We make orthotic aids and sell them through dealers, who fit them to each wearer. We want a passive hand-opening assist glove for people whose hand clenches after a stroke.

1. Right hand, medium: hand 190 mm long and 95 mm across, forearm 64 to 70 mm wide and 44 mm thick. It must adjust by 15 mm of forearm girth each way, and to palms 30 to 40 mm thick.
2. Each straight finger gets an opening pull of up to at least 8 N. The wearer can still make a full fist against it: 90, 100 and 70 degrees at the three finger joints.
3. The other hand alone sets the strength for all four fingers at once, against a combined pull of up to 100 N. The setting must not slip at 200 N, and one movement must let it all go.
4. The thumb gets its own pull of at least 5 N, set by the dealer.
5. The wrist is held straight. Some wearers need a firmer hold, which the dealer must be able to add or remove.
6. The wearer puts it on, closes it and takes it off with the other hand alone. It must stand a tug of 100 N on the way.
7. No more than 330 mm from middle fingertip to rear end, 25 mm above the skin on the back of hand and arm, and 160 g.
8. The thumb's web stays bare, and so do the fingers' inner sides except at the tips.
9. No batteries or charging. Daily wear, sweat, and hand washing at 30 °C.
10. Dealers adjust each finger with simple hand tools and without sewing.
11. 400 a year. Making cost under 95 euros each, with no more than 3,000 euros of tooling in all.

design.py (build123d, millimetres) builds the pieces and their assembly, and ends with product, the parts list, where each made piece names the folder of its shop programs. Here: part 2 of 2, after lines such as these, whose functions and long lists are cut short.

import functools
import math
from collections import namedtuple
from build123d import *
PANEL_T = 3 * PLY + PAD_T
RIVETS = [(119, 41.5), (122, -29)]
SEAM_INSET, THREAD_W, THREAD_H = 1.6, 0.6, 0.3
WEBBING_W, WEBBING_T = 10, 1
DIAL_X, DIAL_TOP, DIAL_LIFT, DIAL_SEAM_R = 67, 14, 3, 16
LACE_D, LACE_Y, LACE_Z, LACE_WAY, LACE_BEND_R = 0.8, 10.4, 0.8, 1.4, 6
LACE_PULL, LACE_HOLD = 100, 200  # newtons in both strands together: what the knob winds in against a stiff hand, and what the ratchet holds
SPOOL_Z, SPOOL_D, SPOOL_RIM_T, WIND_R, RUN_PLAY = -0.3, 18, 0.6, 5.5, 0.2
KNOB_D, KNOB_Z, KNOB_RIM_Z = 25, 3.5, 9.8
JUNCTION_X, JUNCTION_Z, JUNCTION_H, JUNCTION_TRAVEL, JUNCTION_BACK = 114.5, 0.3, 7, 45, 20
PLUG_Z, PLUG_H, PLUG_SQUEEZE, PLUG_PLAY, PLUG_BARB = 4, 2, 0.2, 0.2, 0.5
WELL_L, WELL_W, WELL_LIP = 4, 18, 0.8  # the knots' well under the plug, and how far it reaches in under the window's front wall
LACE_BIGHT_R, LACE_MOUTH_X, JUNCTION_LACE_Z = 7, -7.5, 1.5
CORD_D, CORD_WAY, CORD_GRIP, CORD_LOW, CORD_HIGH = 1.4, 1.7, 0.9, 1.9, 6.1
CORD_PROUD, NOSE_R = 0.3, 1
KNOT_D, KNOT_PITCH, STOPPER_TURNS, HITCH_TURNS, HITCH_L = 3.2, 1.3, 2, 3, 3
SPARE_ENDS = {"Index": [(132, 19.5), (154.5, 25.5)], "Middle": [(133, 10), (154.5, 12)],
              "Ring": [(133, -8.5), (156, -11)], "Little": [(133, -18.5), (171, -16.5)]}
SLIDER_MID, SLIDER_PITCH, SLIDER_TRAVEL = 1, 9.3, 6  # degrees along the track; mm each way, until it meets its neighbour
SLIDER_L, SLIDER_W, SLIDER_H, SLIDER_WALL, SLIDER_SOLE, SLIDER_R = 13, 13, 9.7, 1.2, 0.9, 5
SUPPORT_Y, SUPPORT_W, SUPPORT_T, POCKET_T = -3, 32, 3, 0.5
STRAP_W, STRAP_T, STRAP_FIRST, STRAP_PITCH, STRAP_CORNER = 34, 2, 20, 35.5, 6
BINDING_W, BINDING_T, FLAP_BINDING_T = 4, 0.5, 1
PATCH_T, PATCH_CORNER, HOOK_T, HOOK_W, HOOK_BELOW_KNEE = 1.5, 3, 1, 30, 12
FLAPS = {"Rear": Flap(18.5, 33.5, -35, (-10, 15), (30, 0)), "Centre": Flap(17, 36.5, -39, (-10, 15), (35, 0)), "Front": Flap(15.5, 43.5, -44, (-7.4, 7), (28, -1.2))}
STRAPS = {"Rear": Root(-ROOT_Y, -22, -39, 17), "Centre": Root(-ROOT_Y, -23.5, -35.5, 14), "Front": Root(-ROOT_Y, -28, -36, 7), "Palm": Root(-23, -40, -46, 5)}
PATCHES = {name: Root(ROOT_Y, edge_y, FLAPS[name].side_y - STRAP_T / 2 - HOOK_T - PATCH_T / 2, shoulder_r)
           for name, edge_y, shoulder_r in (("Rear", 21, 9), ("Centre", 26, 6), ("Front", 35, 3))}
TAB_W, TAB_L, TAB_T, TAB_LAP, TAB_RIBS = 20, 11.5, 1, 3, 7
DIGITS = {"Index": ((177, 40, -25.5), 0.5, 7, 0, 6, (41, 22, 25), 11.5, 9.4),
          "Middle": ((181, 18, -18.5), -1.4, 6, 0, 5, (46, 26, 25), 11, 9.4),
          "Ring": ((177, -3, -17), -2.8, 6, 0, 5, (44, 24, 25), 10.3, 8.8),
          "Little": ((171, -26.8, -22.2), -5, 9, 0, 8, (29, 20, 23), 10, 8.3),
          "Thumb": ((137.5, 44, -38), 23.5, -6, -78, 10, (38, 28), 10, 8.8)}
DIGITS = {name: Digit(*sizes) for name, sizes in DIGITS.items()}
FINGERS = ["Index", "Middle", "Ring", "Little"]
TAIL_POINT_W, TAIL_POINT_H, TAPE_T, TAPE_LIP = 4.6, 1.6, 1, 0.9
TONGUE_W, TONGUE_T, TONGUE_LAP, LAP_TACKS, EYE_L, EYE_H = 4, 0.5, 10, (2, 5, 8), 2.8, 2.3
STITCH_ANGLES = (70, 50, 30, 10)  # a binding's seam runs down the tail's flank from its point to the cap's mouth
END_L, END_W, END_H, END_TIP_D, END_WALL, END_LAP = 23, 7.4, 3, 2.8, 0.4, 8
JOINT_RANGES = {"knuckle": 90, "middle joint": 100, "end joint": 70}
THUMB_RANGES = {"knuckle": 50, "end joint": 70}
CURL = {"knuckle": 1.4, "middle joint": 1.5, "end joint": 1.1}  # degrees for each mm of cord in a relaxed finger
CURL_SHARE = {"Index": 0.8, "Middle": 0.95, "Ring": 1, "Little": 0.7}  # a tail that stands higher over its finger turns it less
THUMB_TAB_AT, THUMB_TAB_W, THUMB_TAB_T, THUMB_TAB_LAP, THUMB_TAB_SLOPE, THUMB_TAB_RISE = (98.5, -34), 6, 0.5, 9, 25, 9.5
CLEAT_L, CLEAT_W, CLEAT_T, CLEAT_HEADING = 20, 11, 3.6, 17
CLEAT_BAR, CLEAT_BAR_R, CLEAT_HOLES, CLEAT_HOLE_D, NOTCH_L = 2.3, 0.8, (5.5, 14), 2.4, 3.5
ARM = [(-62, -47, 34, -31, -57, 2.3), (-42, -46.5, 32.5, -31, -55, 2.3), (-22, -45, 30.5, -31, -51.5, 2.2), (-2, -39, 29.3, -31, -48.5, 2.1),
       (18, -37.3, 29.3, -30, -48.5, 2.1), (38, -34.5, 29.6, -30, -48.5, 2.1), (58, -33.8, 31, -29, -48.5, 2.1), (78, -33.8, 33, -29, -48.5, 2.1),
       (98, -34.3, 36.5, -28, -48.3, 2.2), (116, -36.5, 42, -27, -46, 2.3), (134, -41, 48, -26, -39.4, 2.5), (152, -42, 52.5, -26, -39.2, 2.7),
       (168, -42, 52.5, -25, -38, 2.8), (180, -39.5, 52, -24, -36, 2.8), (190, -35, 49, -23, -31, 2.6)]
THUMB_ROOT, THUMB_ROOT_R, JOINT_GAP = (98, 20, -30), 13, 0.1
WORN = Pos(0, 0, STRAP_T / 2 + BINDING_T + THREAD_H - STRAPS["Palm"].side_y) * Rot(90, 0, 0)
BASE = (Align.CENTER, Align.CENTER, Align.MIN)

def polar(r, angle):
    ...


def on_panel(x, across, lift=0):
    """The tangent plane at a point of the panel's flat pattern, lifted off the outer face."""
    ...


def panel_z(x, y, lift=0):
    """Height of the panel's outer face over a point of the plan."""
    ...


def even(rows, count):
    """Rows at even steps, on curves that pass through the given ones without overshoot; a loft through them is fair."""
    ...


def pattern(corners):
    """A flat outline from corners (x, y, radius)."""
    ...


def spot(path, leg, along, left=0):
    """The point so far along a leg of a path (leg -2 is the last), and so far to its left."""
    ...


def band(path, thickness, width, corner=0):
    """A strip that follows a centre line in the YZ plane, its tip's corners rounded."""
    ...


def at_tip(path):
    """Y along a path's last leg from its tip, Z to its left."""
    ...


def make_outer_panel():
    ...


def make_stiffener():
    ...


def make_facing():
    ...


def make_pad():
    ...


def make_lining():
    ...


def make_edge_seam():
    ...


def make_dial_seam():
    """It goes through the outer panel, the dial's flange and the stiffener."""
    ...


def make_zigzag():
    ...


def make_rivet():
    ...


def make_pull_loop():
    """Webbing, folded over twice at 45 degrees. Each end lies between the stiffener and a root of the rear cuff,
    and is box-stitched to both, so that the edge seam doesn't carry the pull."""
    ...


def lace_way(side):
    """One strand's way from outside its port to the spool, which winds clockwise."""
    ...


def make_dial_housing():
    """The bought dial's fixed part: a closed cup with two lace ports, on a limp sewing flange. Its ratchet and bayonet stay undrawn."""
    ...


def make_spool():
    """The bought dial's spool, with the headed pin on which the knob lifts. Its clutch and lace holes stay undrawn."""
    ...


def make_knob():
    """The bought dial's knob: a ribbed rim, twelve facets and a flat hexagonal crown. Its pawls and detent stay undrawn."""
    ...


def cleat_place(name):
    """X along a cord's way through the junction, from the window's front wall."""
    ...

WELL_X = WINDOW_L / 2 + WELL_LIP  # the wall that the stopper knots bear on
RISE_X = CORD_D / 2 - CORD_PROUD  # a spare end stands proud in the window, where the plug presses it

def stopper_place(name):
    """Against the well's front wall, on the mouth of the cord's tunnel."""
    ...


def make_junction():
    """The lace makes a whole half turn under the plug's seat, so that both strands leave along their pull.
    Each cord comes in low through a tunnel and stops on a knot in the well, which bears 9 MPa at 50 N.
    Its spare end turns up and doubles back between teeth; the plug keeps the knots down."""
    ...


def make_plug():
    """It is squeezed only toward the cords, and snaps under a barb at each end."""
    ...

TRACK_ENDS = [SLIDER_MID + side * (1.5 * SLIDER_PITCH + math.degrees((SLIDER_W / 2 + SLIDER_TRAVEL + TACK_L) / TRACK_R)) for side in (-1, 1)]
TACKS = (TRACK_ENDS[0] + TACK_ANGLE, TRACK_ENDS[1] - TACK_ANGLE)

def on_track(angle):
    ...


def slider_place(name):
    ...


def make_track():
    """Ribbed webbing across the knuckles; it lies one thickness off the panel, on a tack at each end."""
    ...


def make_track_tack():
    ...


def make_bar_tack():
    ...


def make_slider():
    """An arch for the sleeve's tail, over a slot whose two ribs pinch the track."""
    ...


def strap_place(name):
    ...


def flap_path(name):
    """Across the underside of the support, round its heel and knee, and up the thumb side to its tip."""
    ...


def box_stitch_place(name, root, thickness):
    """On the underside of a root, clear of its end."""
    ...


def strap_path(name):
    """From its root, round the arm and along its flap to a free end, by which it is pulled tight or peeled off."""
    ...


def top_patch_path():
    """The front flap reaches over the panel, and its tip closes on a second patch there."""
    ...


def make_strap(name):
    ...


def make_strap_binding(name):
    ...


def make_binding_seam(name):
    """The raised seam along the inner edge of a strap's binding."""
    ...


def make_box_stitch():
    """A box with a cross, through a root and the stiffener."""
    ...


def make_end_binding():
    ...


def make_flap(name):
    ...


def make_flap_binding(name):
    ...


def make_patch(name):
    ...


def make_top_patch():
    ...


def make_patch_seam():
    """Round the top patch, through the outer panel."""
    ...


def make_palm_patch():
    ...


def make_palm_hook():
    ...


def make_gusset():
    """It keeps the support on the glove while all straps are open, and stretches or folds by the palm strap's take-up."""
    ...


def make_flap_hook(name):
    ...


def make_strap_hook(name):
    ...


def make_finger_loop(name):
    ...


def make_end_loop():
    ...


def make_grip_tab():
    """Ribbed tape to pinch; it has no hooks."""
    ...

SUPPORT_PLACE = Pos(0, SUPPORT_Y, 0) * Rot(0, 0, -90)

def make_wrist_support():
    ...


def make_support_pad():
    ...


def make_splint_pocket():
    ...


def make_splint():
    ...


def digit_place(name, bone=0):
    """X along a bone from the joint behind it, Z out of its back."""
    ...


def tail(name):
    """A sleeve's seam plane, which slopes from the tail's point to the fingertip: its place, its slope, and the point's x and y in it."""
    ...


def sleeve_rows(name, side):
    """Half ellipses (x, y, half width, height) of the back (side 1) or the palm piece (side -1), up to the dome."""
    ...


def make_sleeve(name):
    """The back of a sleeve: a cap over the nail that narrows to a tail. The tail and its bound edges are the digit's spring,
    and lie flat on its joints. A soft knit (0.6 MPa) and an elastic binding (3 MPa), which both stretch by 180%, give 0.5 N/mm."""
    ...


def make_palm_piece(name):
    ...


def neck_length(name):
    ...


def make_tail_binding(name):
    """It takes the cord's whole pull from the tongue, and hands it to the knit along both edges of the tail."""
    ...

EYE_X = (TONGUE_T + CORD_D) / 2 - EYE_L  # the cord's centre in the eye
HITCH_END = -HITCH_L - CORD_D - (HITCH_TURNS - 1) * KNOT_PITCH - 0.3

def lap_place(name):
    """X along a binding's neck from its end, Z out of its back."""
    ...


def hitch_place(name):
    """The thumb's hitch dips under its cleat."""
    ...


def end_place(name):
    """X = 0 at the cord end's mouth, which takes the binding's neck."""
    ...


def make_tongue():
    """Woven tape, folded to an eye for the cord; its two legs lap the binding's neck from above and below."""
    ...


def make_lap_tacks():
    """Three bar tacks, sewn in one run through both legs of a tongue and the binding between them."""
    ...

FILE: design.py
def make_cord_end():
    """Shrink sleeve over the tongue and the cord's hitch, with a bar tack across its mouth. It is a cover and carries nothing.
    Its inside is."""
    eye, over_knot = EYE_X - END_LAP, KNOT_D + 2 * END_WALL
    rows = [(0, END_W, END_H), (eye - CORD_D - 0.3, END_W, EYE_H + TONGUE_T + 2 * END_WALL + 0.2), (eye - HITCH_L - CORD_D, over_knot + 1, over_knot),
            (eye + HITCH_END, over_knot + 0.2, over_knot), (-END_L, END_TIP_D + 0.2, END_TIP_D)]
    with BuildPart() as end:
        for wall, mode in ((0, Mode.ADD), (END_WALL, Mode.SUBTRACT)):
            for x, w, h in rows:
                with BuildSketch(Plane.YZ.offset(x)):
                    SlotOverall(w - 2 * wall, h - 2 * wall)
            loft(ruled=True, mode=mode)
        with BuildSketch(Plane.XY.offset(END_H / 2)):
            with Locations((-SEAM_INSET, 0)):
                SlotOverall(END_W - END_H, 2 * THREAD_W, rotation=90)
        extrude(amount=THREAD_H)
    return end.part


THUMB_TAB_PLACE = Pos(THUMB_TAB_AT[0], FLAPS["Front"].side_y + STRAP_T / 2, THUMB_TAB_AT[1]) * Rot(-90, 0, 0) * Rot(0, 0, -90)
THUMB_TAB_RAMP = [(0, THUMB_TAB_T / 2), (1, THUMB_TAB_T / 2 + math.tan(math.radians(THUMB_TAB_SLOPE)))]
BAR_WRAP = (CLEAT_BAR + THUMB_TAB_T) / 2
THUMB_TAB = [(-THUMB_TAB_LAP, THUMB_TAB_T / 2), (*THUMB_TAB_RAMP[0], 3),
             *[(*spot(THUMB_TAB_RAMP, 0, THUMB_TAB_RISE + BAR_WRAP, left), CLEAT_BAR_R + THUMB_TAB_T / 2) for left in (0, 2 * BAR_WRAP)],
             (*spot(THUMB_TAB_RAMP, 0, THUMB_TAB_RISE - 3, 2 * BAR_WRAP), 3), (-1, 1.5 * THUMB_TAB_T + 0.1, 3), (-THUMB_TAB_LAP, 1.5 * THUMB_TAB_T + 0.1)]
CLEAT_PLACE = THUMB_TAB_PLACE * Pos(0, *spot(THUMB_TAB_RAMP, 0, THUMB_TAB_RISE, BAR_WRAP)) * Rot(0, 0, 90) * Rot(0, -CLEAT_HEADING, 0)


def make_thumb_tab():
    return band(THUMB_TAB, THUMB_TAB_T, THUMB_TAB_W)


def make_thumb_cleat():
    """A flat cleat: the tab holds its rear bar. The cord runs back under it, so that the tail can be drawn in by 10 mm,
    comes up through the rear hole, where its own pull jams it in a notch, and is tucked down through the front hole."""
    with BuildPart() as cleat:
        with BuildSketch():
            add(pattern([(-CLEAT_BAR / 2, -CLEAT_W / 2, 2), (CLEAT_L - 4, -CLEAT_W / 2, 6), (CLEAT_L, 0, 3), (CLEAT_L - 4, CLEAT_W / 2, 6), (-CLEAT_BAR / 2, CLEAT_W / 2, 2)]))
        extrude(amount=CLEAT_T / 2, both=True)
        fillet(cleat.edges().group_by(Axis.Z)[0] + cleat.edges().group_by(Axis.Z)[-1], 0.7)
        Box(6, THUMB_TAB_W + 1, CLEAT_T, mode=Mode.SUBTRACT)
        with BuildSketch(Plane.XZ):
            RectangleRounded(CLEAT_BAR, CLEAT_BAR, CLEAT_BAR_R, rotation=THUMB_TAB_SLOPE - CLEAT_HEADING)
        extrude(amount=(THUMB_TAB_W + 1) / 2, both=True)
        with Locations(*[(x, 0, CLEAT_T / 2) for x in CLEAT_HOLES]):
            Hole(CLEAT_HOLE_D / 2)
        with BuildSketch():
            Polygon((CLEAT_HOLES[0], -CLEAT_HOLE_D / 2 + 0.2), (CLEAT_HOLES[0] + NOTCH_L, -0.3), (CLEAT_HOLES[0] + NOTCH_L, 0.3), (CLEAT_HOLES[0], CLEAT_HOLE_D / 2 - 0.2), align=None)
        extrude(amount=CLEAT_T, both=True, mode=Mode.SUBTRACT)
    return cleat.part


# ======================================================================== the wearer's hand, a prop
def bone_radii(name):
    *_, bones, root, tip = DIGITS[name]
    return [root + (tip - root) * min(sum(bones[:k]) / sum(bones[:-1]), 1) for k in range(len(bones) + 1)]


def make_phalanx(name, k):
    """It turns on the ball behind it and ends in the next one, or in the fingertip."""
    bones, (r0, r1) = DIGITS[name].bones, bone_radii(name)[k:k + 2]
    length = bones[k] - r1 * (k == len(bones) - 1)
    with BuildPart() as phalanx:
        with BuildSketch():
            with BuildLine():
                Polyline((length + r1, 0), (0, 0), (0, r0), (length, r1))
                CenterArc((length, 0), r1, 0, 90)
            make_face()
            Circle(r0 + JOINT_GAP, mode=Mode.SUBTRACT)
        revolve(axis=Axis.X)
    return phalanx.part


def arm_section(x, y0, y1, wide, under, full):
    """The back follows the panel's lining; the rest is a full ellipse."""
    points = []
    for k in range(20):
        c, s = polar(1, 18 * k)
        mid, side = (0, y1 if c > 0 else y0) if s > 0 else (SUPPORT_Y, y1 if c > 0 else y0)
        y, f = mid + (side - mid) * abs(c) ** (2 / full), abs(s) ** (2 / full)
        crown = [panel_z(max(x, STRAP_FIRST, STRAP_FIRST - 1.5 * x), v, -PANEL_T - 0.05) for v in (y, side)]
        points.append((x, y, crown[0] + (wide - crown[1]) * (1 - f) if s > 0 else wide + (under - wide) * f))
    return Wire([Edge.make_spline(points, periodic=True, parameters=list(range(21)))])


def make_forearm():
    with BuildPart() as arm:
        add(Solid.make_loft([arm_section(*row) for row in even(ARM, 32)]))
        root, knuckle, r = Vector(THUMB_ROOT), Vector(DIGITS["Thumb"].knuckle), DIGITS["Thumb"].root_r
        with Locations(Plane(root, z_dir=knuckle - root)):
            Cone(THUMB_ROOT_R, r - 0.3, (knuckle - root).length, align=BASE)
        for name in DIGITS:
            r = DIGITS[name].root_r
            with Locations(digit_place(name) * Rot(0, 90, 0)):
                Cylinder(r + JOINT_GAP, 4 * r, align=BASE, mode=Mode.SUBTRACT)
                Sphere(r - JOINT_GAP)
    return arm.part


# ======================================================================== lace and cords, and the product
def at(place, *point):
    """A point of a place in the glove's frame, in the product's frame."""
    return list((WORN * place * Pos(*point)).position)


def way(place, *direction):
    return [b - a for a, b in zip(at(place, 0, 0, 0), at(place, *direction))]


def cable(d, finish, stops):
    """Stops are (body, point); at each the cable heads from the stop before to the one after."""
    points = [Vector(p) for _, p in stops]
    ways = [(points[k] - points[max(k - 1, 0)]) / max((points[k] - points[max(k - 1, 0)]).length, 1e-9) ** 2
            + (points[min(k + 1, len(points) - 1)] - points[k]) / max((points[min(k + 1, len(points) - 1)] - points[k]).length, 1e-9) ** 2 for k in range(len(points))]
    return {"d": d, "finish": finish, "through": [[body, p, list(w.normalized())] for (body, p), w in zip(stops, ways)]}


GLOVE, DIAL, JUNCTION_PLACE = Pos(), Pos(DIAL_X, 0, 0), Pos(JUNCTION_X, 0, JUNCTION_Z)


def lace_strand(side):
    """From the spool out through its port; the turns on the spool stay undrawn."""
    port = [tuple(lace_way(side) @ u)[:2] for u in (1, 0.85, 0.7, 0.55, 0.4, 0.2)]
    return [("glove" if k else "spool", at(DIAL, x, y, LACE_Z)) for k, (x, y) in enumerate(port)]


def lace():
    turn = JUNCTION_PLACE * Pos(LACE_MOUTH_X, 0, JUNCTION_LACE_Z)
    bight = [(-3, LACE_BIGHT_R + 0.5), *[polar(LACE_BIGHT_R, a) for a in range(90, -91, -30)], (-3, -LACE_BIGHT_R - 0.5)]
    return cable(LACE_D, "steel", [*lace_strand(1), *[("junction", at(turn, *p)) for p in bight], *lace_strand(-1)[::-1]])


def knot(place, turns):
    """Turns of a cord round itself, back from X = 0 of a place; drawn as a plain coil"""
    return [at(place, -CORD_D / 2 - KNOT_PITCH * k / 4, *polar((KNOT_D - CORD_D) / 2, 180 + 90 * k)) for k in range(4 * turns - 2)]


def hitch(name):
    """A cord's end: it passes through the tongue's eye, comes back, and is knotted round itself"""
    place, side = hitch_place(name), (TONGUE_W + CORD_D) / 2
    half = [(-HITCH_L + 0.4, CORD_D / 2), (-CORD_D, side - 0.2), (-0.3, side - 0.4), (0, side - CORD_D)]
    bight = [at(place, x, y, 0) for x, y in (*half, *[(x, -y) for x, y in half[::-1]])]
    return [(bone(name, 0), p) for p in (at(place, HITCH_END, 0, 0), *bight, *knot(place * Pos(-HITCH_L, 0, 0), HITCH_TURNS))]


def finger_cord(name):
    """From its loose end, between the junction's teeth and down past the plug to its stopper knot; then out through its tunnel to the hitch
    in its cord end. To set a finger, the fitter takes the plug out and moves the knot."""
    cleat, end = JUNCTION_PLACE * cleat_place(name), end_place(name)
    spare = [at(GLOVE, x, y, panel_z(x, y) + lift) for (x, y), lift in zip(SPARE_ENDS[name], (4.5, 1.2))]
    turn = [at(cleat, x, 0, z) for x, z in ((7.5, CORD_HIGH), (RISE_X + CORD_D + NOSE_R, CORD_HIGH), (RISE_X + 0.5, CORD_HIGH - 0.6), (RISE_X, PLUG_Z))]
    stopper = knot(JUNCTION_PLACE * stopper_place(name), STOPPER_TURNS)[::-1]
    tunnel = [at(cleat, x, 0, CORD_LOW) for x in (2 * WELL_LIP, 7.5)]
    lead = [("glove", at(end, -END_L - 3, 0, 0))] if neck_length(name) < END_L else []
    return cable(CORD_D, "#3c3d3e fabric", [*[("junction", p) for p in (*spare[::-1], *turn, *stopper, *tunnel)], *lead, (bone(name, 0), at(end, -END_L, 0, 0)), *hitch(name)])


def tail_seam(name, side):
    """The stretch seam of one bound edge, on the tail's outer face, from its point to the cap's mouth."""
    last = len(DIGITS[name].bones) - 1
    stitches = [(x, y + side * w * polar(1, a)[0], h * polar(1, a)[1]) for (x, y, w, h), a in zip(sleeve_rows(name, 1)[::2], STITCH_ANGLES)]
    return cable(THREAD_W, "#1a1a1b fabric", [(bone(name, min(k, last)), at(tail(name)[0], *p)) for k, p in enumerate(stitches)])


def thumb_cord():
    """From its hitch on the tail's tongue, under the cleat and through its two holes; 30 mm is left spare, and tucked under the finger loop."""
    rear, front = CLEAT_HOLES
    under, jam = -(CLEAT_T + CORD_D) / 2, rear + 1
    weave = [(jam + 3, 0, under), (jam + 0.7, 0, under + 0.5), (jam, 0, 0), (jam + 1, 0, 2.4), ((front + jam) / 2, 0, 3.2), (front - 1, 0, 2.4), (front, 0, 0),
             (front - 0.5, -1.5, under), (front - 5, -4, under - 0.5)]
    spare = [at(THUMB_TAB_PLACE, *p) for p in ((6.5, 8, FLAP_BINDING_T + CORD_D / 2), (10, -8, CORD_D / 2))]
    return cable(CORD_D, "#3c3d3e fabric", [*hitch("Thumb")[::-1], *[("glove", p) for p in [*[at(CLEAT_PLACE, *p) for p in weave], *spare]]])


def bone(name, k):
    return f"{name.lower()} bone {k + 1}"


def strap_end(name, lift):
    """On the inner face of a strap's free end, at its tip."""
    return strap_place(name) * at_tip(strap_path(name)) * Pos(0, 0, lift)


if __name__ == "__main__":
    rivet, slider, tack, tab, cord_end = make_rivet(), make_slider(), make_track_tack(), make_grip_tab(), make_cord_end()
    bar_tack, end_binding, end_loop, box_stitch = make_bar_tack(), make_end_binding(), make_end_loop(), make_box_stitch()
    tongue, lap_tacks = make_tongue(), make_lap_tacks()
    assembly = Compound(children=[
        WORN * make_outer_panel(),  # Outer panel-1
        WORN * make_stiffener(),  # Stiffener-1
        WORN * make_facing(),  # Facing-1
        WORN * make_pad(),  # Pad-1
        WORN * make_lining(),  # Lining-1
        WORN * make_edge_seam(),  # Edge seam-1
        WORN * make_dial_seam(),  # Dial seam-1
        WORN * make_zigzag(),  # Zigzag-1
        *[WORN * on_panel(*p).location * rivet for p in RIVETS],  # Rivet
        WORN * make_pull_loop(),  # Pull loop-1
        WORN * DIAL * make_dial_housing(),  # Dial housing-1
        WORN * DIAL * make_spool(),  # Spool-1
        WORN * DIAL * make_knob(),  # Knob-1
        WORN * JUNCTION_PLACE * make_junction(),  # Junction-1
        WORN * JUNCTION_PLACE * Pos(0, 0, PLUG_Z) * make_plug(),  # Plug-1
        WORN * on_track(TRACK_ENDS[0]) * make_track(),  # Track-1
        *[WORN * on_track(a) * tack for a in TACKS],  # Track tack
        *[WORN * on_track(a) * Pos(0, 0, 2 * WEBBING_T - THREAD_H / 3) * bar_tack for a in TACKS],  # Bar tack
        *[WORN * slider_place(name) * slider for name in FINGERS],  # Slider
        WORN * strap_place("Rear") * make_strap("Rear"),  # Rear strap-1
        WORN * strap_place("Rear") * make_strap_binding("Rear"),  # Rear strap binding-1
        WORN * strap_place("Rear") * make_binding_seam("Rear"),  # Rear binding seam-1
        WORN * strap_place("Rear") * make_flap("Rear"),  # Rear flap-1
        WORN * strap_place("Rear") * make_flap_binding("Rear"),  # Rear flap binding-1
        WORN * strap_place("Rear") * make_patch("Rear"),  # Rear loop patch-1
        WORN * strap_place("Rear") * make_flap_hook("Rear"),  # Rear hook patch-1
        WORN * strap_place("Rear") * make_strap_hook("Rear"),  # Rear strap hook-1
        WORN * strap_place("Rear") * make_finger_loop("Rear"),  # Rear finger loop-1
        WORN * strap_place("Centre") * make_strap("Centre"),  # Centre strap-1
        WORN * strap_place("Centre") * make_strap_binding("Centre"),  # Centre strap binding-1
        WORN * strap_place("Centre") * make_binding_seam("Centre"),  # Centre binding seam-1
        WORN * strap_place("Centre") * make_flap("Centre"),  # Centre flap-1
        WORN * strap_place("Centre") * make_flap_binding("Centre"),  # Centre flap binding-1
        WORN * strap_place("Centre") * make_patch("Centre"),  # Centre loop patch-1
        WORN * strap_place("Centre") * make_flap_hook("Centre"),  # Centre hook patch-1
        WORN * strap_place("Centre") * make_strap_hook("Centre"),  # Centre strap hook-1
        WORN * strap_place("Centre") * make_finger_loop("Centre"),  # Centre finger loop-1
        WORN * strap_place("Front") * make_strap("Front"),  # Front strap-1
        WORN * strap_place("Front") * make_strap_binding("Front"),  # Front strap binding-1
        WORN * strap_place("Front") * make_binding_seam("Front"),  # Front binding seam-1
        WORN * strap_place("Front") * make_flap("Front"),  # Front flap-1
        WORN * strap_place("Front") * make_flap_binding("Front"),  # Front flap binding-1
        WORN * strap_place("Front") * make_patch("Front"),  # Front loop patch-1
        WORN * strap_place("Front") * make_flap_hook("Front"),  # Front hook patch-1
        WORN * strap_place("Front") * make_strap_hook("Front"),  # Front strap hook-1
        WORN * strap_place("Front") * make_finger_loop("Front"),  # Front finger loop-1
        WORN * strap_place("Front") * make_top_patch(),  # Top loop patch-1
        WORN * strap_place("Front") * at_tip(top_patch_path()) * Pos(0, 0, THREAD_H / 3 - PATCH_T / 2) * Rot(0, 180, 0) * make_patch_seam(),  # Patch seam-1
        *[WORN * strap_place(name) * at_tip(flap_path(name)) * Pos(0, TAB_L / 2 - TAB_LAP, STRAP_T / 2 + TAB_T) * Rot(0, 180, 0) * tab for name in FLAPS],  # Grip tab
        *[WORN * strap_end(name, STRAP_T / 2 + BINDING_T) * Pos(0, TAB_L / 2 - TAB_LAP, 0) * tab for name in FLAPS],  # Grip tab
        *[WORN * strap_end(name, STRAP_T / 2) * end_binding for name in FLAPS],  # End binding
        *[WORN * strap_end(name, 0) * end_loop for name in FLAPS],  # End loop
        WORN * strap_place("Palm") * make_strap("Palm"),  # Palm strap-1
        WORN * strap_place("Palm") * make_strap_binding("Palm"),  # Palm strap binding-1
        WORN * strap_place("Palm") * make_binding_seam("Palm"),  # Palm binding seam-1
        WORN * strap_place("Palm") * make_palm_hook(),  # Palm strap hook-1
        WORN * strap_place("Palm") * make_palm_patch(),  # Palm loop patch-1
        WORN * strap_place("Palm") * make_gusset(),  # Gusset-1
        WORN * strap_end("Palm", STRAP_T / 2 + TAB_T) * Pos(0, TAB_L / 2 - TAB_LAP, 0) * Rot(0, 180, 0) * tab,  # Grip tab
        *[WORN * box_stitch_place(name, root, STRAP_T) * box_stitch for name, root in STRAPS.items()],  # Box stitch
        *[WORN * box_stitch_place(name, root, PATCH_T) * box_stitch for name, root in PATCHES.items()],  # Box stitch
        WORN * SUPPORT_PLACE * make_wrist_support(),  # Wrist support-1
        WORN * SUPPORT_PLACE * make_support_pad(),  # Support pad-1
        WORN * SUPPORT_PLACE * make_splint_pocket(),  # Splint pocket-1
        WORN * SUPPORT_PLACE * make_splint(),  # Splint-1
        WORN * THUMB_TAB_PLACE * make_thumb_tab(),  # Thumb tab-1
        WORN * CLEAT_PLACE * make_thumb_cleat(),  # Thumb cleat-1
        *[WORN * end_place(name) * cord_end for name in FINGERS],  # Cord end
        *[WORN * lap_place(name) * Pos(0, 0, TAPE_T / 2 + TONGUE_T - 2 * THREAD_H / 3) * lap_tacks for name in DIGITS],  # Lap tacks
        WORN * tail("Index")[0] * make_sleeve("Index"),  # Index sleeve-1
        WORN * tail("Index")[0] * Rot(180, 0, 0) * make_palm_piece("Index"),  # Index palm piece-1
        WORN * tail("Index")[0] * make_tail_binding("Index"),  # Index tail binding-1
        WORN * lap_place("Index") * Rot(0, 0, -90) * tongue,  # Index tongue-1
        WORN * tail("Middle")[0] * make_sleeve("Middle"),  # Middle sleeve-1
        WORN * tail("Middle")[0] * Rot(180, 0, 0) * make_palm_piece("Middle"),  # Middle palm piece-1
        WORN * tail("Middle")[0] * make_tail_binding("Middle"),  # Middle tail binding-1
        WORN * lap_place("Middle") * Rot(0, 0, -90) * tongue,  # Middle tongue-1
        WORN * tail("Ring")[0] * make_sleeve("Ring"),  # Ring sleeve-1
        WORN * tail("Ring")[0] * Rot(180, 0, 0) * make_palm_piece("Ring"),  # Ring palm piece-1
        WORN * tail("Ring")[0] * make_tail_binding("Ring"),  # Ring tail binding-1
        WORN * lap_place("Ring") * Rot(0, 0, -90) * tongue,  # Ring tongue-1
        WORN * tail("Little")[0] * make_sleeve("Little"),  # Little sleeve-1
        WORN * tail("Little")[0] * Rot(180, 0, 0) * make_palm_piece("Little"),  # Little palm piece-1
        WORN * tail("Little")[0] * make_tail_binding("Little"),  # Little tail binding-1
        WORN * lap_place("Little") * Rot(0, 0, -90) * tongue,  # Little tongue-1
        WORN * tail("Thumb")[0] * make_sleeve("Thumb"),  # Thumb sleeve-1
        WORN * tail("Thumb")[0] * Rot(180, 0, 0) * make_palm_piece("Thumb"),  # Thumb palm piece-1
        WORN * tail("Thumb")[0] * make_tail_binding("Thumb"),  # Thumb tail binding-1
        WORN * lap_place("Thumb") * Rot(0, 0, -90) * tongue,  # Thumb tongue-1
        WORN * make_forearm(),  # Forearm-1
        WORN * digit_place("Index", 0) * make_phalanx("Index", 0),  # Index base phalanx-1
        WORN * digit_place("Index", 1) * make_phalanx("Index", 1),  # Index middle phalanx-1
        WORN * digit_place("Index", 2) * make_phalanx("Index", 2),  # Index tip phalanx-1
        WORN * digit_place("Middle", 0) * make_phalanx("Middle", 0),  # Middle base phalanx-1
        WORN * digit_place("Middle", 1) * make_phalanx("Middle", 1),  # Middle middle phalanx-1
        WORN * digit_place("Middle", 2) * make_phalanx("Middle", 2),  # Middle tip phalanx-1
        WORN * digit_place("Ring", 0) * make_phalanx("Ring", 0),  # Ring base phalanx-1
        WORN * digit_place("Ring", 1) * make_phalanx("Ring", 1),  # Ring middle phalanx-1
        WORN * digit_place("Ring", 2) * make_phalanx("Ring", 2),  # Ring tip phalanx-1
        WORN * digit_place("Little", 0) * make_phalanx("Little", 0),  # Little base phalanx-1
        WORN * digit_place("Little", 1) * make_phalanx("Little", 1),  # Little middle phalanx-1
        WORN * digit_place("Little", 2) * make_phalanx("Little", 2),  # Little tip phalanx-1
        WORN * digit_place("Thumb", 0) * make_phalanx("Thumb", 0),  # Thumb base phalanx-1
        WORN * digit_place("Thumb", 1) * make_phalanx("Thumb", 1),  # Thumb tip phalanx-1
    ])

    def made(material, finish, *names, **more):
        return {name: {"folder": name.lower().replace(" ", "_"), "material": material, "finish": finish, **more} for name in names}

    def each(names, *kinds):
        return [f"{name} {kind}" for name in names for kind in kinds]

    def copies(names):
        return [f"{name}-1" for name in names]

    def phalanges(name):
        return each([name], "base phalanx", "middle phalanx", "tip phalanx")[::2 if name == "Thumb" else 1]

    def ranges(name):
        return THUMB_RANGES if name == "Thumb" else JOINT_RANGES

    def put(names, *direction, travel=40, place=GLOVE):
        return {"put": names, "from": way(place, *direction), "travel": travel}

    def round_arm(name):
        return {"put": [name], "in_place": "wound"}

    roots = [*each(STRAPS, "strap"), *each(PATCHES, "loop patch")]
    hand = ["Forearm", *[p for name in DIGITS for p in phalanges(name)]]
    dial_turn = math.degrees(JUNCTION_TRAVEL / WIND_R)
    dial = "sew-in lacing dial 25 mm with 0.8 mm coated steel lace, ratchet for 200 N, pull to release, twist-out cartridge"

    product = {
        "name": "Madglove Assist hand-opening glove, right, size M",
        "yearly": 400,
        "stands": False,
        "mounted": ["Forearm-1"],  # it is worn
        "pieces": {
            **made("fabric", "#3a3c40 fabric", "Outer panel", "Facing"),
            **made("PP", "black plastic", "Stiffener"),
            **made("fabric", "#232425 fabric", "Pad", "Lining", "Wrist support", "Support pad", "Splint pocket", *each(STRAPS, "strap"), *each(FLAPS, "flap")),
            **made("fabric", "#2d2e2f fabric", "End binding", *each(STRAPS, "strap binding"), *each(FLAPS, "flap binding")),
            **made("fabric", "#151516 fabric", "Top loop patch", *each(STRAPS, "loop patch", "strap hook"), *each(FLAPS, "hook patch")),
            **made("fabric", "#3a3a3b fabric", "End loop", "Gusset", *each(FLAPS, "finger loop")),
            **made("fabric", "#8e8b87 fabric", "Grip tab"),
            **made("fabric", "#27282a fabric", "Pull loop", "Track", "Track tack", "Thumb tab", *each(DIGITS, "tail binding")),
            **made("fabric", "#27282a fabric", *each(DIGITS, "tongue"), folder="tongue"),
            **made("fabric", "#363839 fabric", *each(DIGITS, "sleeve", "palm piece")),
            **made("aluminium 5052-H32", "aluminium", "Splint"),  # an option that the technician adds; it slides out at the rear for washing
            **made("PA12", "#1c1d1e plastic", "Junction"),
            **made("PA12", "#4b4e51 plastic", "Slider", "Thumb cleat"),
            **made("rubber EPDM", "#0c0c0c rubber", "Plug"),
            # The dial comes whole, with its lace. Its cartridge twists out from above to be laced through the junction, and the flange stays sewn in.
            **{name: {"bought": dial, "material": material, "finish": "#1c1d1e plastic", "grams": grams}
               for name, material, grams in (("Dial housing", "PA6", 3), ("Spool", "acetal (POM)", 1), ("Knob", "PA6", 4))},
            "Rivet": {"bought": "tubular rivet 4 x 2, 8 mm heads, blackened brass", "material": "brass C260", "finish": "blackened steel", "set": True},
            "Cord end": {"bought": "soft shrink sleeve 6/2, wall 0.4, 23 long", "material": "rubber EPDM", "finish": "#3e4042 rubber"},
            **{name: {"bought": "polyester sewing thread, black", "material": "fabric", "finish": "#1a1a1b fabric"}
               for name in ("Edge seam", "Dial seam", "Patch seam", "Bar tack", "Box stitch", "Lap tacks", *each(STRAPS, "binding seam"))},
            "Zigzag": {"bought": "polyester sewing thread, white", "material": "fabric", "finish": "#f0f0ec fabric"},
            **{name: {"bought": "the wearer's right hand and forearm", "prop": True, "material": "silicone", "finish": "#e3b596 rubber"} for name in hand},
        },
        "bodies": {
            "glove": ["Outer panel-1"],
            "spool": ["Spool-1"],
            "knob": ["Knob-1"],
            "junction": ["Junction-1", "Plug-1"],
            **{f"{name.lower()} slider": [f"Slider-{k + 1}"] for k, name in enumerate(FINGERS)},
            **{bone(name, 0): copies(each([name], "base phalanx", "tongue", "tail binding")) + [f"Cord end-{k}", f"Lap tacks-{k}"] for k, name in enumerate(FINGERS, 1)},
            **{bone(name, 1): [f"{name} middle phalanx-1"] for name in FINGERS},
            **{bone(name, 2): copies(each([name], "tip phalanx", "palm piece")) for name in FINGERS},
            bone("Thumb", 0): ["Thumb base phalanx-1", "Thumb tongue-1", "Thumb tail binding-1", f"Lap tacks-{len(DIGITS)}"],
            bone("Thumb", 1): ["Thumb tip phalanx-1", "Thumb palm piece-1"],
        },

        "joins": [
            *[[f"{a}-1", f"{b}-1", "sew"] for a, b in [
                ("Outer panel", "Facing"), ("Facing", "Pad"), ("Pad", "Lining"), ("Edge seam", "Outer panel"), ("Zigzag", "Outer panel"),
                ("Dial housing", "Outer panel"), ("Dial seam", "Outer panel"),  # this seam goes on through the stiffener
                ("Top loop patch", "Outer panel"), ("Patch seam", "Top loop patch"),
                ("Pull loop", "Outer panel"), ("Wrist support", "Support pad"), ("Support pad", "Splint pocket"), ("Palm loop patch", "Splint pocket"),
                ("Gusset", "Palm strap"), ("Gusset", "Palm loop patch"),
                ("Thumb tab", "Front flap"),  # the flap is fast to the support, so the thumb's anchor stays put when a cuff is reset
                *[("Pull loop", ply) for ply in ("Stiffener", "Rear strap", "Rear loop patch")],  # by the rear cuff's two box stitches
                *[(root, ply) for root in roots for ply in ("Stiffener", "Facing", "Lining")],  # the edge seam goes through outer panel, facing, root and lining
                *[(f"{name} strap", other) for name in STRAPS for other in each([name], "strap binding", "strap hook")],
                *[(f"{name} binding seam", f"{name} strap binding") for name in STRAPS],
                *[(f"{name} flap", other) for name in FLAPS for other in ("Splint pocket", *each([name], "flap binding", "hook patch", "finger loop"))],
                *[(f"{name} sleeve", f"{name} {other}") for name in DIGITS for other in ("palm piece", "tail binding")],
                *[(f"{name} tongue", f"{name} tail binding") for name in DIGITS], ("Thumb sleeve", "Thumb tongue")]],
            *[[f"Box stitch-{k}", f"{root}-1", "sew"] for k, root in enumerate(roots, 1)],
            *[[f"Lap tacks-{k}", f"{name} tongue-1", "sew"] for k, name in enumerate(DIGITS, 1)],
            [f"Grip tab-{2 * len(FLAPS) + 1}", "Palm strap-1", "sew"],
            *[[a, b, "sew"] for k in (1, 2) for a, b in [(f"Track tack-{k}", "Track-1"), (f"Track tack-{k}", "Outer panel-1"), (f"Bar tack-{k}", "Track-1")]],
            *[[a, b, "sew"] for k, name in enumerate(FLAPS, 1) for a, b in [
                (f"Grip tab-{k}", f"{name} flap-1"), (f"End binding-{k}", f"{name} strap-1"),
                (f"Grip tab-{k + len(FLAPS)}", f"End binding-{k}"), (f"End loop-{k}", f"{name} strap-1"),
                (f"End loop-{k}", f"Grip tab-{k + len(FLAPS)}"), (f"Grip tab-{k}", f"{name} finger loop-1")]],
            *[[f"Cord end-{k}", f"{name} tongue-1", "sew"] for k, name in enumerate(FINGERS, 1)],  # shrunk on, then bar-tacked through
            ["Thumb tab-1", "Thumb cleat-1", "sew"],  # the tab is folded round the cleat's bar and sewn to itself
            *[[f"Rivet-{k}", "Stiffener-1", "stake"] for k in (1, 2)],
            ["Plug-1", "Junction-1", "snap"],  # a pen pushes it out from below
        ],
        "joints": [
            # It winds in (-) with the knob down, and pays out (+) with the knob up, which frees the spool from it;
            {"name": "dial", "type": "hinge", "on": "glove", "moves": "spool", "at": at(DIAL, 0, 0, 0), "axis": way(DIAL, 0, 0, 1), "range": [-math.degrees(JUNCTION_BACK / WIND_R), dial_turn],
             "after": {"release": DIAL_LIFT}, "holds_by": ["Spool-1", "Dial housing-1"]},
            {"name": "release", "type": "slide", "on": "spool", "moves": "knob", "at": at(DIAL, 0, 0, KNOB_Z), "axis": way(DIAL, 0, 0, 1), "range": [0, DIAL_LIFT],
             "holds_by": ["Knob-1", "Spool-1"]},
            # The junction floats between lace and cords, whose pull keeps it on this line
            {"name": "junction", "type": "slide", "on": "glove", "moves": "junction", "at": at(JUNCTION_PLACE, 0, 0, JUNCTION_LACE_Z), "axis": way(GLOVE, 1, 0, 0),
             "range": [-JUNCTION_BACK, JUNCTION_TRAVEL]},
            *[{"name": f"{name.lower()} slider", "type": "slide", "on": "glove", "moves": f"{name.lower()} slider", "at": at(slider_place(name), 0, 0, SLIDER_SOLE),
               "axis": way(slider_place(name), 0, 1, 0), "range": [-SLIDER_TRAVEL, SLIDER_TRAVEL], "holds_by": [f"Slider-{k}", "Track-1"]} for k, name in enumerate(FINGERS, 1)],
            *[{"name": f"{name.lower()} {joint}", "type": "hinge", "on": bone(name, k - 1) if k else "glove", "moves": bone(name, k), "at": at(digit_place(name, k), 0, 0, 0),
               "axis": way(digit_place(name), 0, 1, 0), "range": [0, end], **({"holds_by": "hand"} if name == "Thumb" else {})}
              for name in DIGITS for k, (joint, end) in enumerate(ranges(name).items())],
        ],
        "stops": [{"joint": "release", "at": end, "between": ["Knob-1", "Spool-1"]} for end in (0, DIAL_LIFT)],
        "couples": [
            {"follows": "junction", "drive": "dial", "ratio": JUNCTION_TRAVEL / dial_turn, "cable": True},
            *[{"follows": f"{name.lower()} knuckle", "drive": "junction", "ratio": CURL["knuckle"] * CURL_SHARE[name], "cable": True} for name in FINGERS],
            *[{"follows": f"{name.lower()} {joint}", "drive": f"{name.lower()} {before}", "ratio": CURL[joint] / CURL[before], "cable": True}
              for name in FINGERS for before, joint in zip(CURL, list(CURL)[1:])],
        ],
        # Knit and binding are stretched over the bones, and are fast only to the tongue and the fingertip
        "slings": [[f"{name} {kind}-1", bone(name, first), bone(name, len(bones) - 1)] for name, (*_, bones, _, _) in DIGITS.items()
                   for kind, first in (("sleeve", 0), ("tail binding", 0), ("palm piece", len(bones) - 2))],
        "bends": [*[[soft, f"Slider-{k}"] for k, name in enumerate(FINGERS, 1) for soft in (f"Cord end-{k}", f"Lap tacks-{k}", *copies(each([name], "tongue", "tail binding")))],
                  *[[knit, f"{name} middle phalanx-1"] for name in FINGERS for knit in copies(each([name], "sleeve", "tail binding"))]],
        # Nothing is electric: no supply, motor, board or stop circuit. The coated steel lace (100 N, 0.7 N m at the knob) joins spool and junction.
        # The cords are 1.4 mm non-stretch polyester braid that breaks at 400 N, and at 200 N in a knot: four from junction to tails, one from cleat to thumb.
        # A finger's tail gives 0.5 N/mm. The working setting is 15 mm of back travel: 7.5 N a cord; all 20 mm give 10 N, or 0.2 N m at each knuckle.
        # A grasp takes up to 39 mm more: 27 N a cord, 108 N on the lace. The whole curl on top of the whole back travel gives 33 N and 130 N.
        # Stopper knots, hitches and laps are sized for the ratchet's 200 N, or 50 N a cord.
        # The thumb's tail gives 0.7 N/mm: 7 N over the cleat's take-up, and 23 N with the thumb bent.
        "cables": [lace(), *[finger_cord(name) for name in FINGERS], thumb_cord(), *[tail_seam(name, side) for name in DIGITS for side in (1, -1)]],
        "order": [
            put(["Stiffener-1"], 0, 0, 1),
            put(["Pull loop-1"], 0, 0, -1),
            *[step for k, name in enumerate(FLAPS, 1) for step in (
                {"group": f"{name.lower()} strap", "steps": [{"put": [f"{name} strap-1"]}, *[put([part], 1, 0, 0) for part in (
                    *copies(each([name], "strap binding", "binding seam", "strap hook")), f"End binding-{k}", f"Grip tab-{k + len(FLAPS)}", f"End loop-{k}")]]},
                put([f"@{name.lower()} strap"], 0, 0, -1))],
            {"group": "palm strap", "steps": [{"put": ["Palm strap-1"]}, *[put([part], 1, 0, 0) for part in (
                *copies(each(["Palm"], "strap binding", "binding seam", "strap hook")), "Gusset-1", f"Grip tab-{2 * len(FLAPS) + 1}")]]},
            put(["@palm strap"], 0, 0, -1),
            *[round_arm(name) for name in copies(each(PATCHES, "loop patch"))],
            {"put": [f"Box stitch-{k}" for k in range(1, len(roots) + 1)], "in_place": "threaded"},
            put(["Dial housing-1", "Spool-1", "Knob-1"], 0, 0, 1),
            put(["Facing-1"], 0, 0, 1),
            put(["Outer panel-1"], 0, 0, 1),
            {"put": ["Dial seam-1", "Zigzag-1"], "in_place": "threaded"},
            put(["Rivet-1", "Rivet-2"], 0, 0, 1),
            put(["Top loop patch-1"], 0, 0, 1),
            {"put": ["Patch seam-1"], "in_place": "threaded"},
            *[{"put": [ply], "path": [way(GLOVE, 0, 0, -10), way(GLOVE, 220, 0, 0)]} for ply in ("Pad-1", "Lining-1")],
            {"put": ["Edge seam-1"], "in_place": "threaded"},
            put(["Track tack-1", "Track tack-2"], 0, 0, 1),
            {"group": "track", "steps": [{"put": ["Track-1"]}, *[{"put": [f"Slider-{k}"], "along": "Track-1"} for k in range(1, len(FINGERS) + 1)]]},
            put(["@track"], 0, 0, 1),
            {"put": ["Bar tack-1", "Bar tack-2"], "in_place": "threaded"},
            put(["Junction-1"], 0, 0, 1),
            {"group": "wrist support", "steps": [{"put": ["Wrist support-1"]}, *[put([name], 0, 0, -1) for name in ("Support pad-1", "Splint-1", "Splint pocket-1", "Palm loop patch-1")]]},
            put(["@wrist support"], -1, 0, 0, travel=180),
            *[step for k, name in enumerate(FLAPS, 1) for step in (
                {"group": f"{name.lower()} flap", "steps": [{"put": [f"{name} flap-1"]}, *[put([part], 1, 0, 0) for part in (
                    *copies(each([name], "flap binding", "hook patch")), f"Grip tab-{k}", f"{name} finger loop-1")]]},
                round_arm(f"@{name.lower()} flap"))],
            {"group": "thumb anchor", "steps": [{"put": ["Thumb cleat-1"]}, {"put": ["Thumb tab-1"], "in_place": "threaded"}]},
            put(["@thumb anchor"], 0, 1, 0),
            put(copies(hand), 1, 0, 0, travel=280),
            *[step for k, name in enumerate(DIGITS, 1) for step in (
                {"group": f"{name.lower()} sleeve", "steps": [
                    {"put": [f"{name} tail binding-1"]},
                    put([f"{name} tongue-1"], -1, 0, 0, place=lap_place(name)),
                    {"put": [f"Lap tacks-{k}"], "in_place": "threaded"},
                    put([f"{name} sleeve-1"], 0, 0, 1, place=tail(name)[0]),
                    put([f"{name} palm piece-1"], 0, 0, -1, place=tail(name)[0]),
                    *[put([f"Cord end-{k}"], -1, 0, 0, travel=30, place=lap_place(name))] * (name in FINGERS)]},
                put([f"@{name.lower()} sleeve"], 1, 0, 0, travel=110, place=digit_place(name)))],
            put(["Plug-1"], 0, 0, 1),
        ],
        "show": [
            {"move": {"release": DIAL_LIFT}, "seconds": 0.4},
            {"move": {"dial": 0.9 * dial_turn}, "seconds": 1.6},
            {"move": {"release": 0}, "seconds": 0.4},
            {"move": {"dial": 0}, "seconds": 2.6},
            {"move": {"thumb knuckle": 20, "thumb end joint": 40, **{f"{name.lower()} slider": SLIDER_TRAVEL / 3 for name in FINGERS}}, "seconds": 0.7},
            {"move": {"thumb knuckle": 0, "thumb end joint": 0, **{f"{name.lower()} slider": 0 for name in FINGERS}}, "seconds": 0.7},
        ],
        "spec": {
            "grams": 130,
            "work": [{"drive": "dial", "by": "hand", "out": "junction", "travel": JUNCTION_TRAVEL, "newtons": LACE_PULL}],
            "loads": [{"joint": "dial", "newton_metres": LACE_HOLD * WIND_R / 1000},
                      {"on": "Junction-1", "newtons": LACE_HOLD, "way": [1, 0, 0], "at": at(JUNCTION_PLACE, WELL_X, 0, CORD_LOW)}],
        },
    }
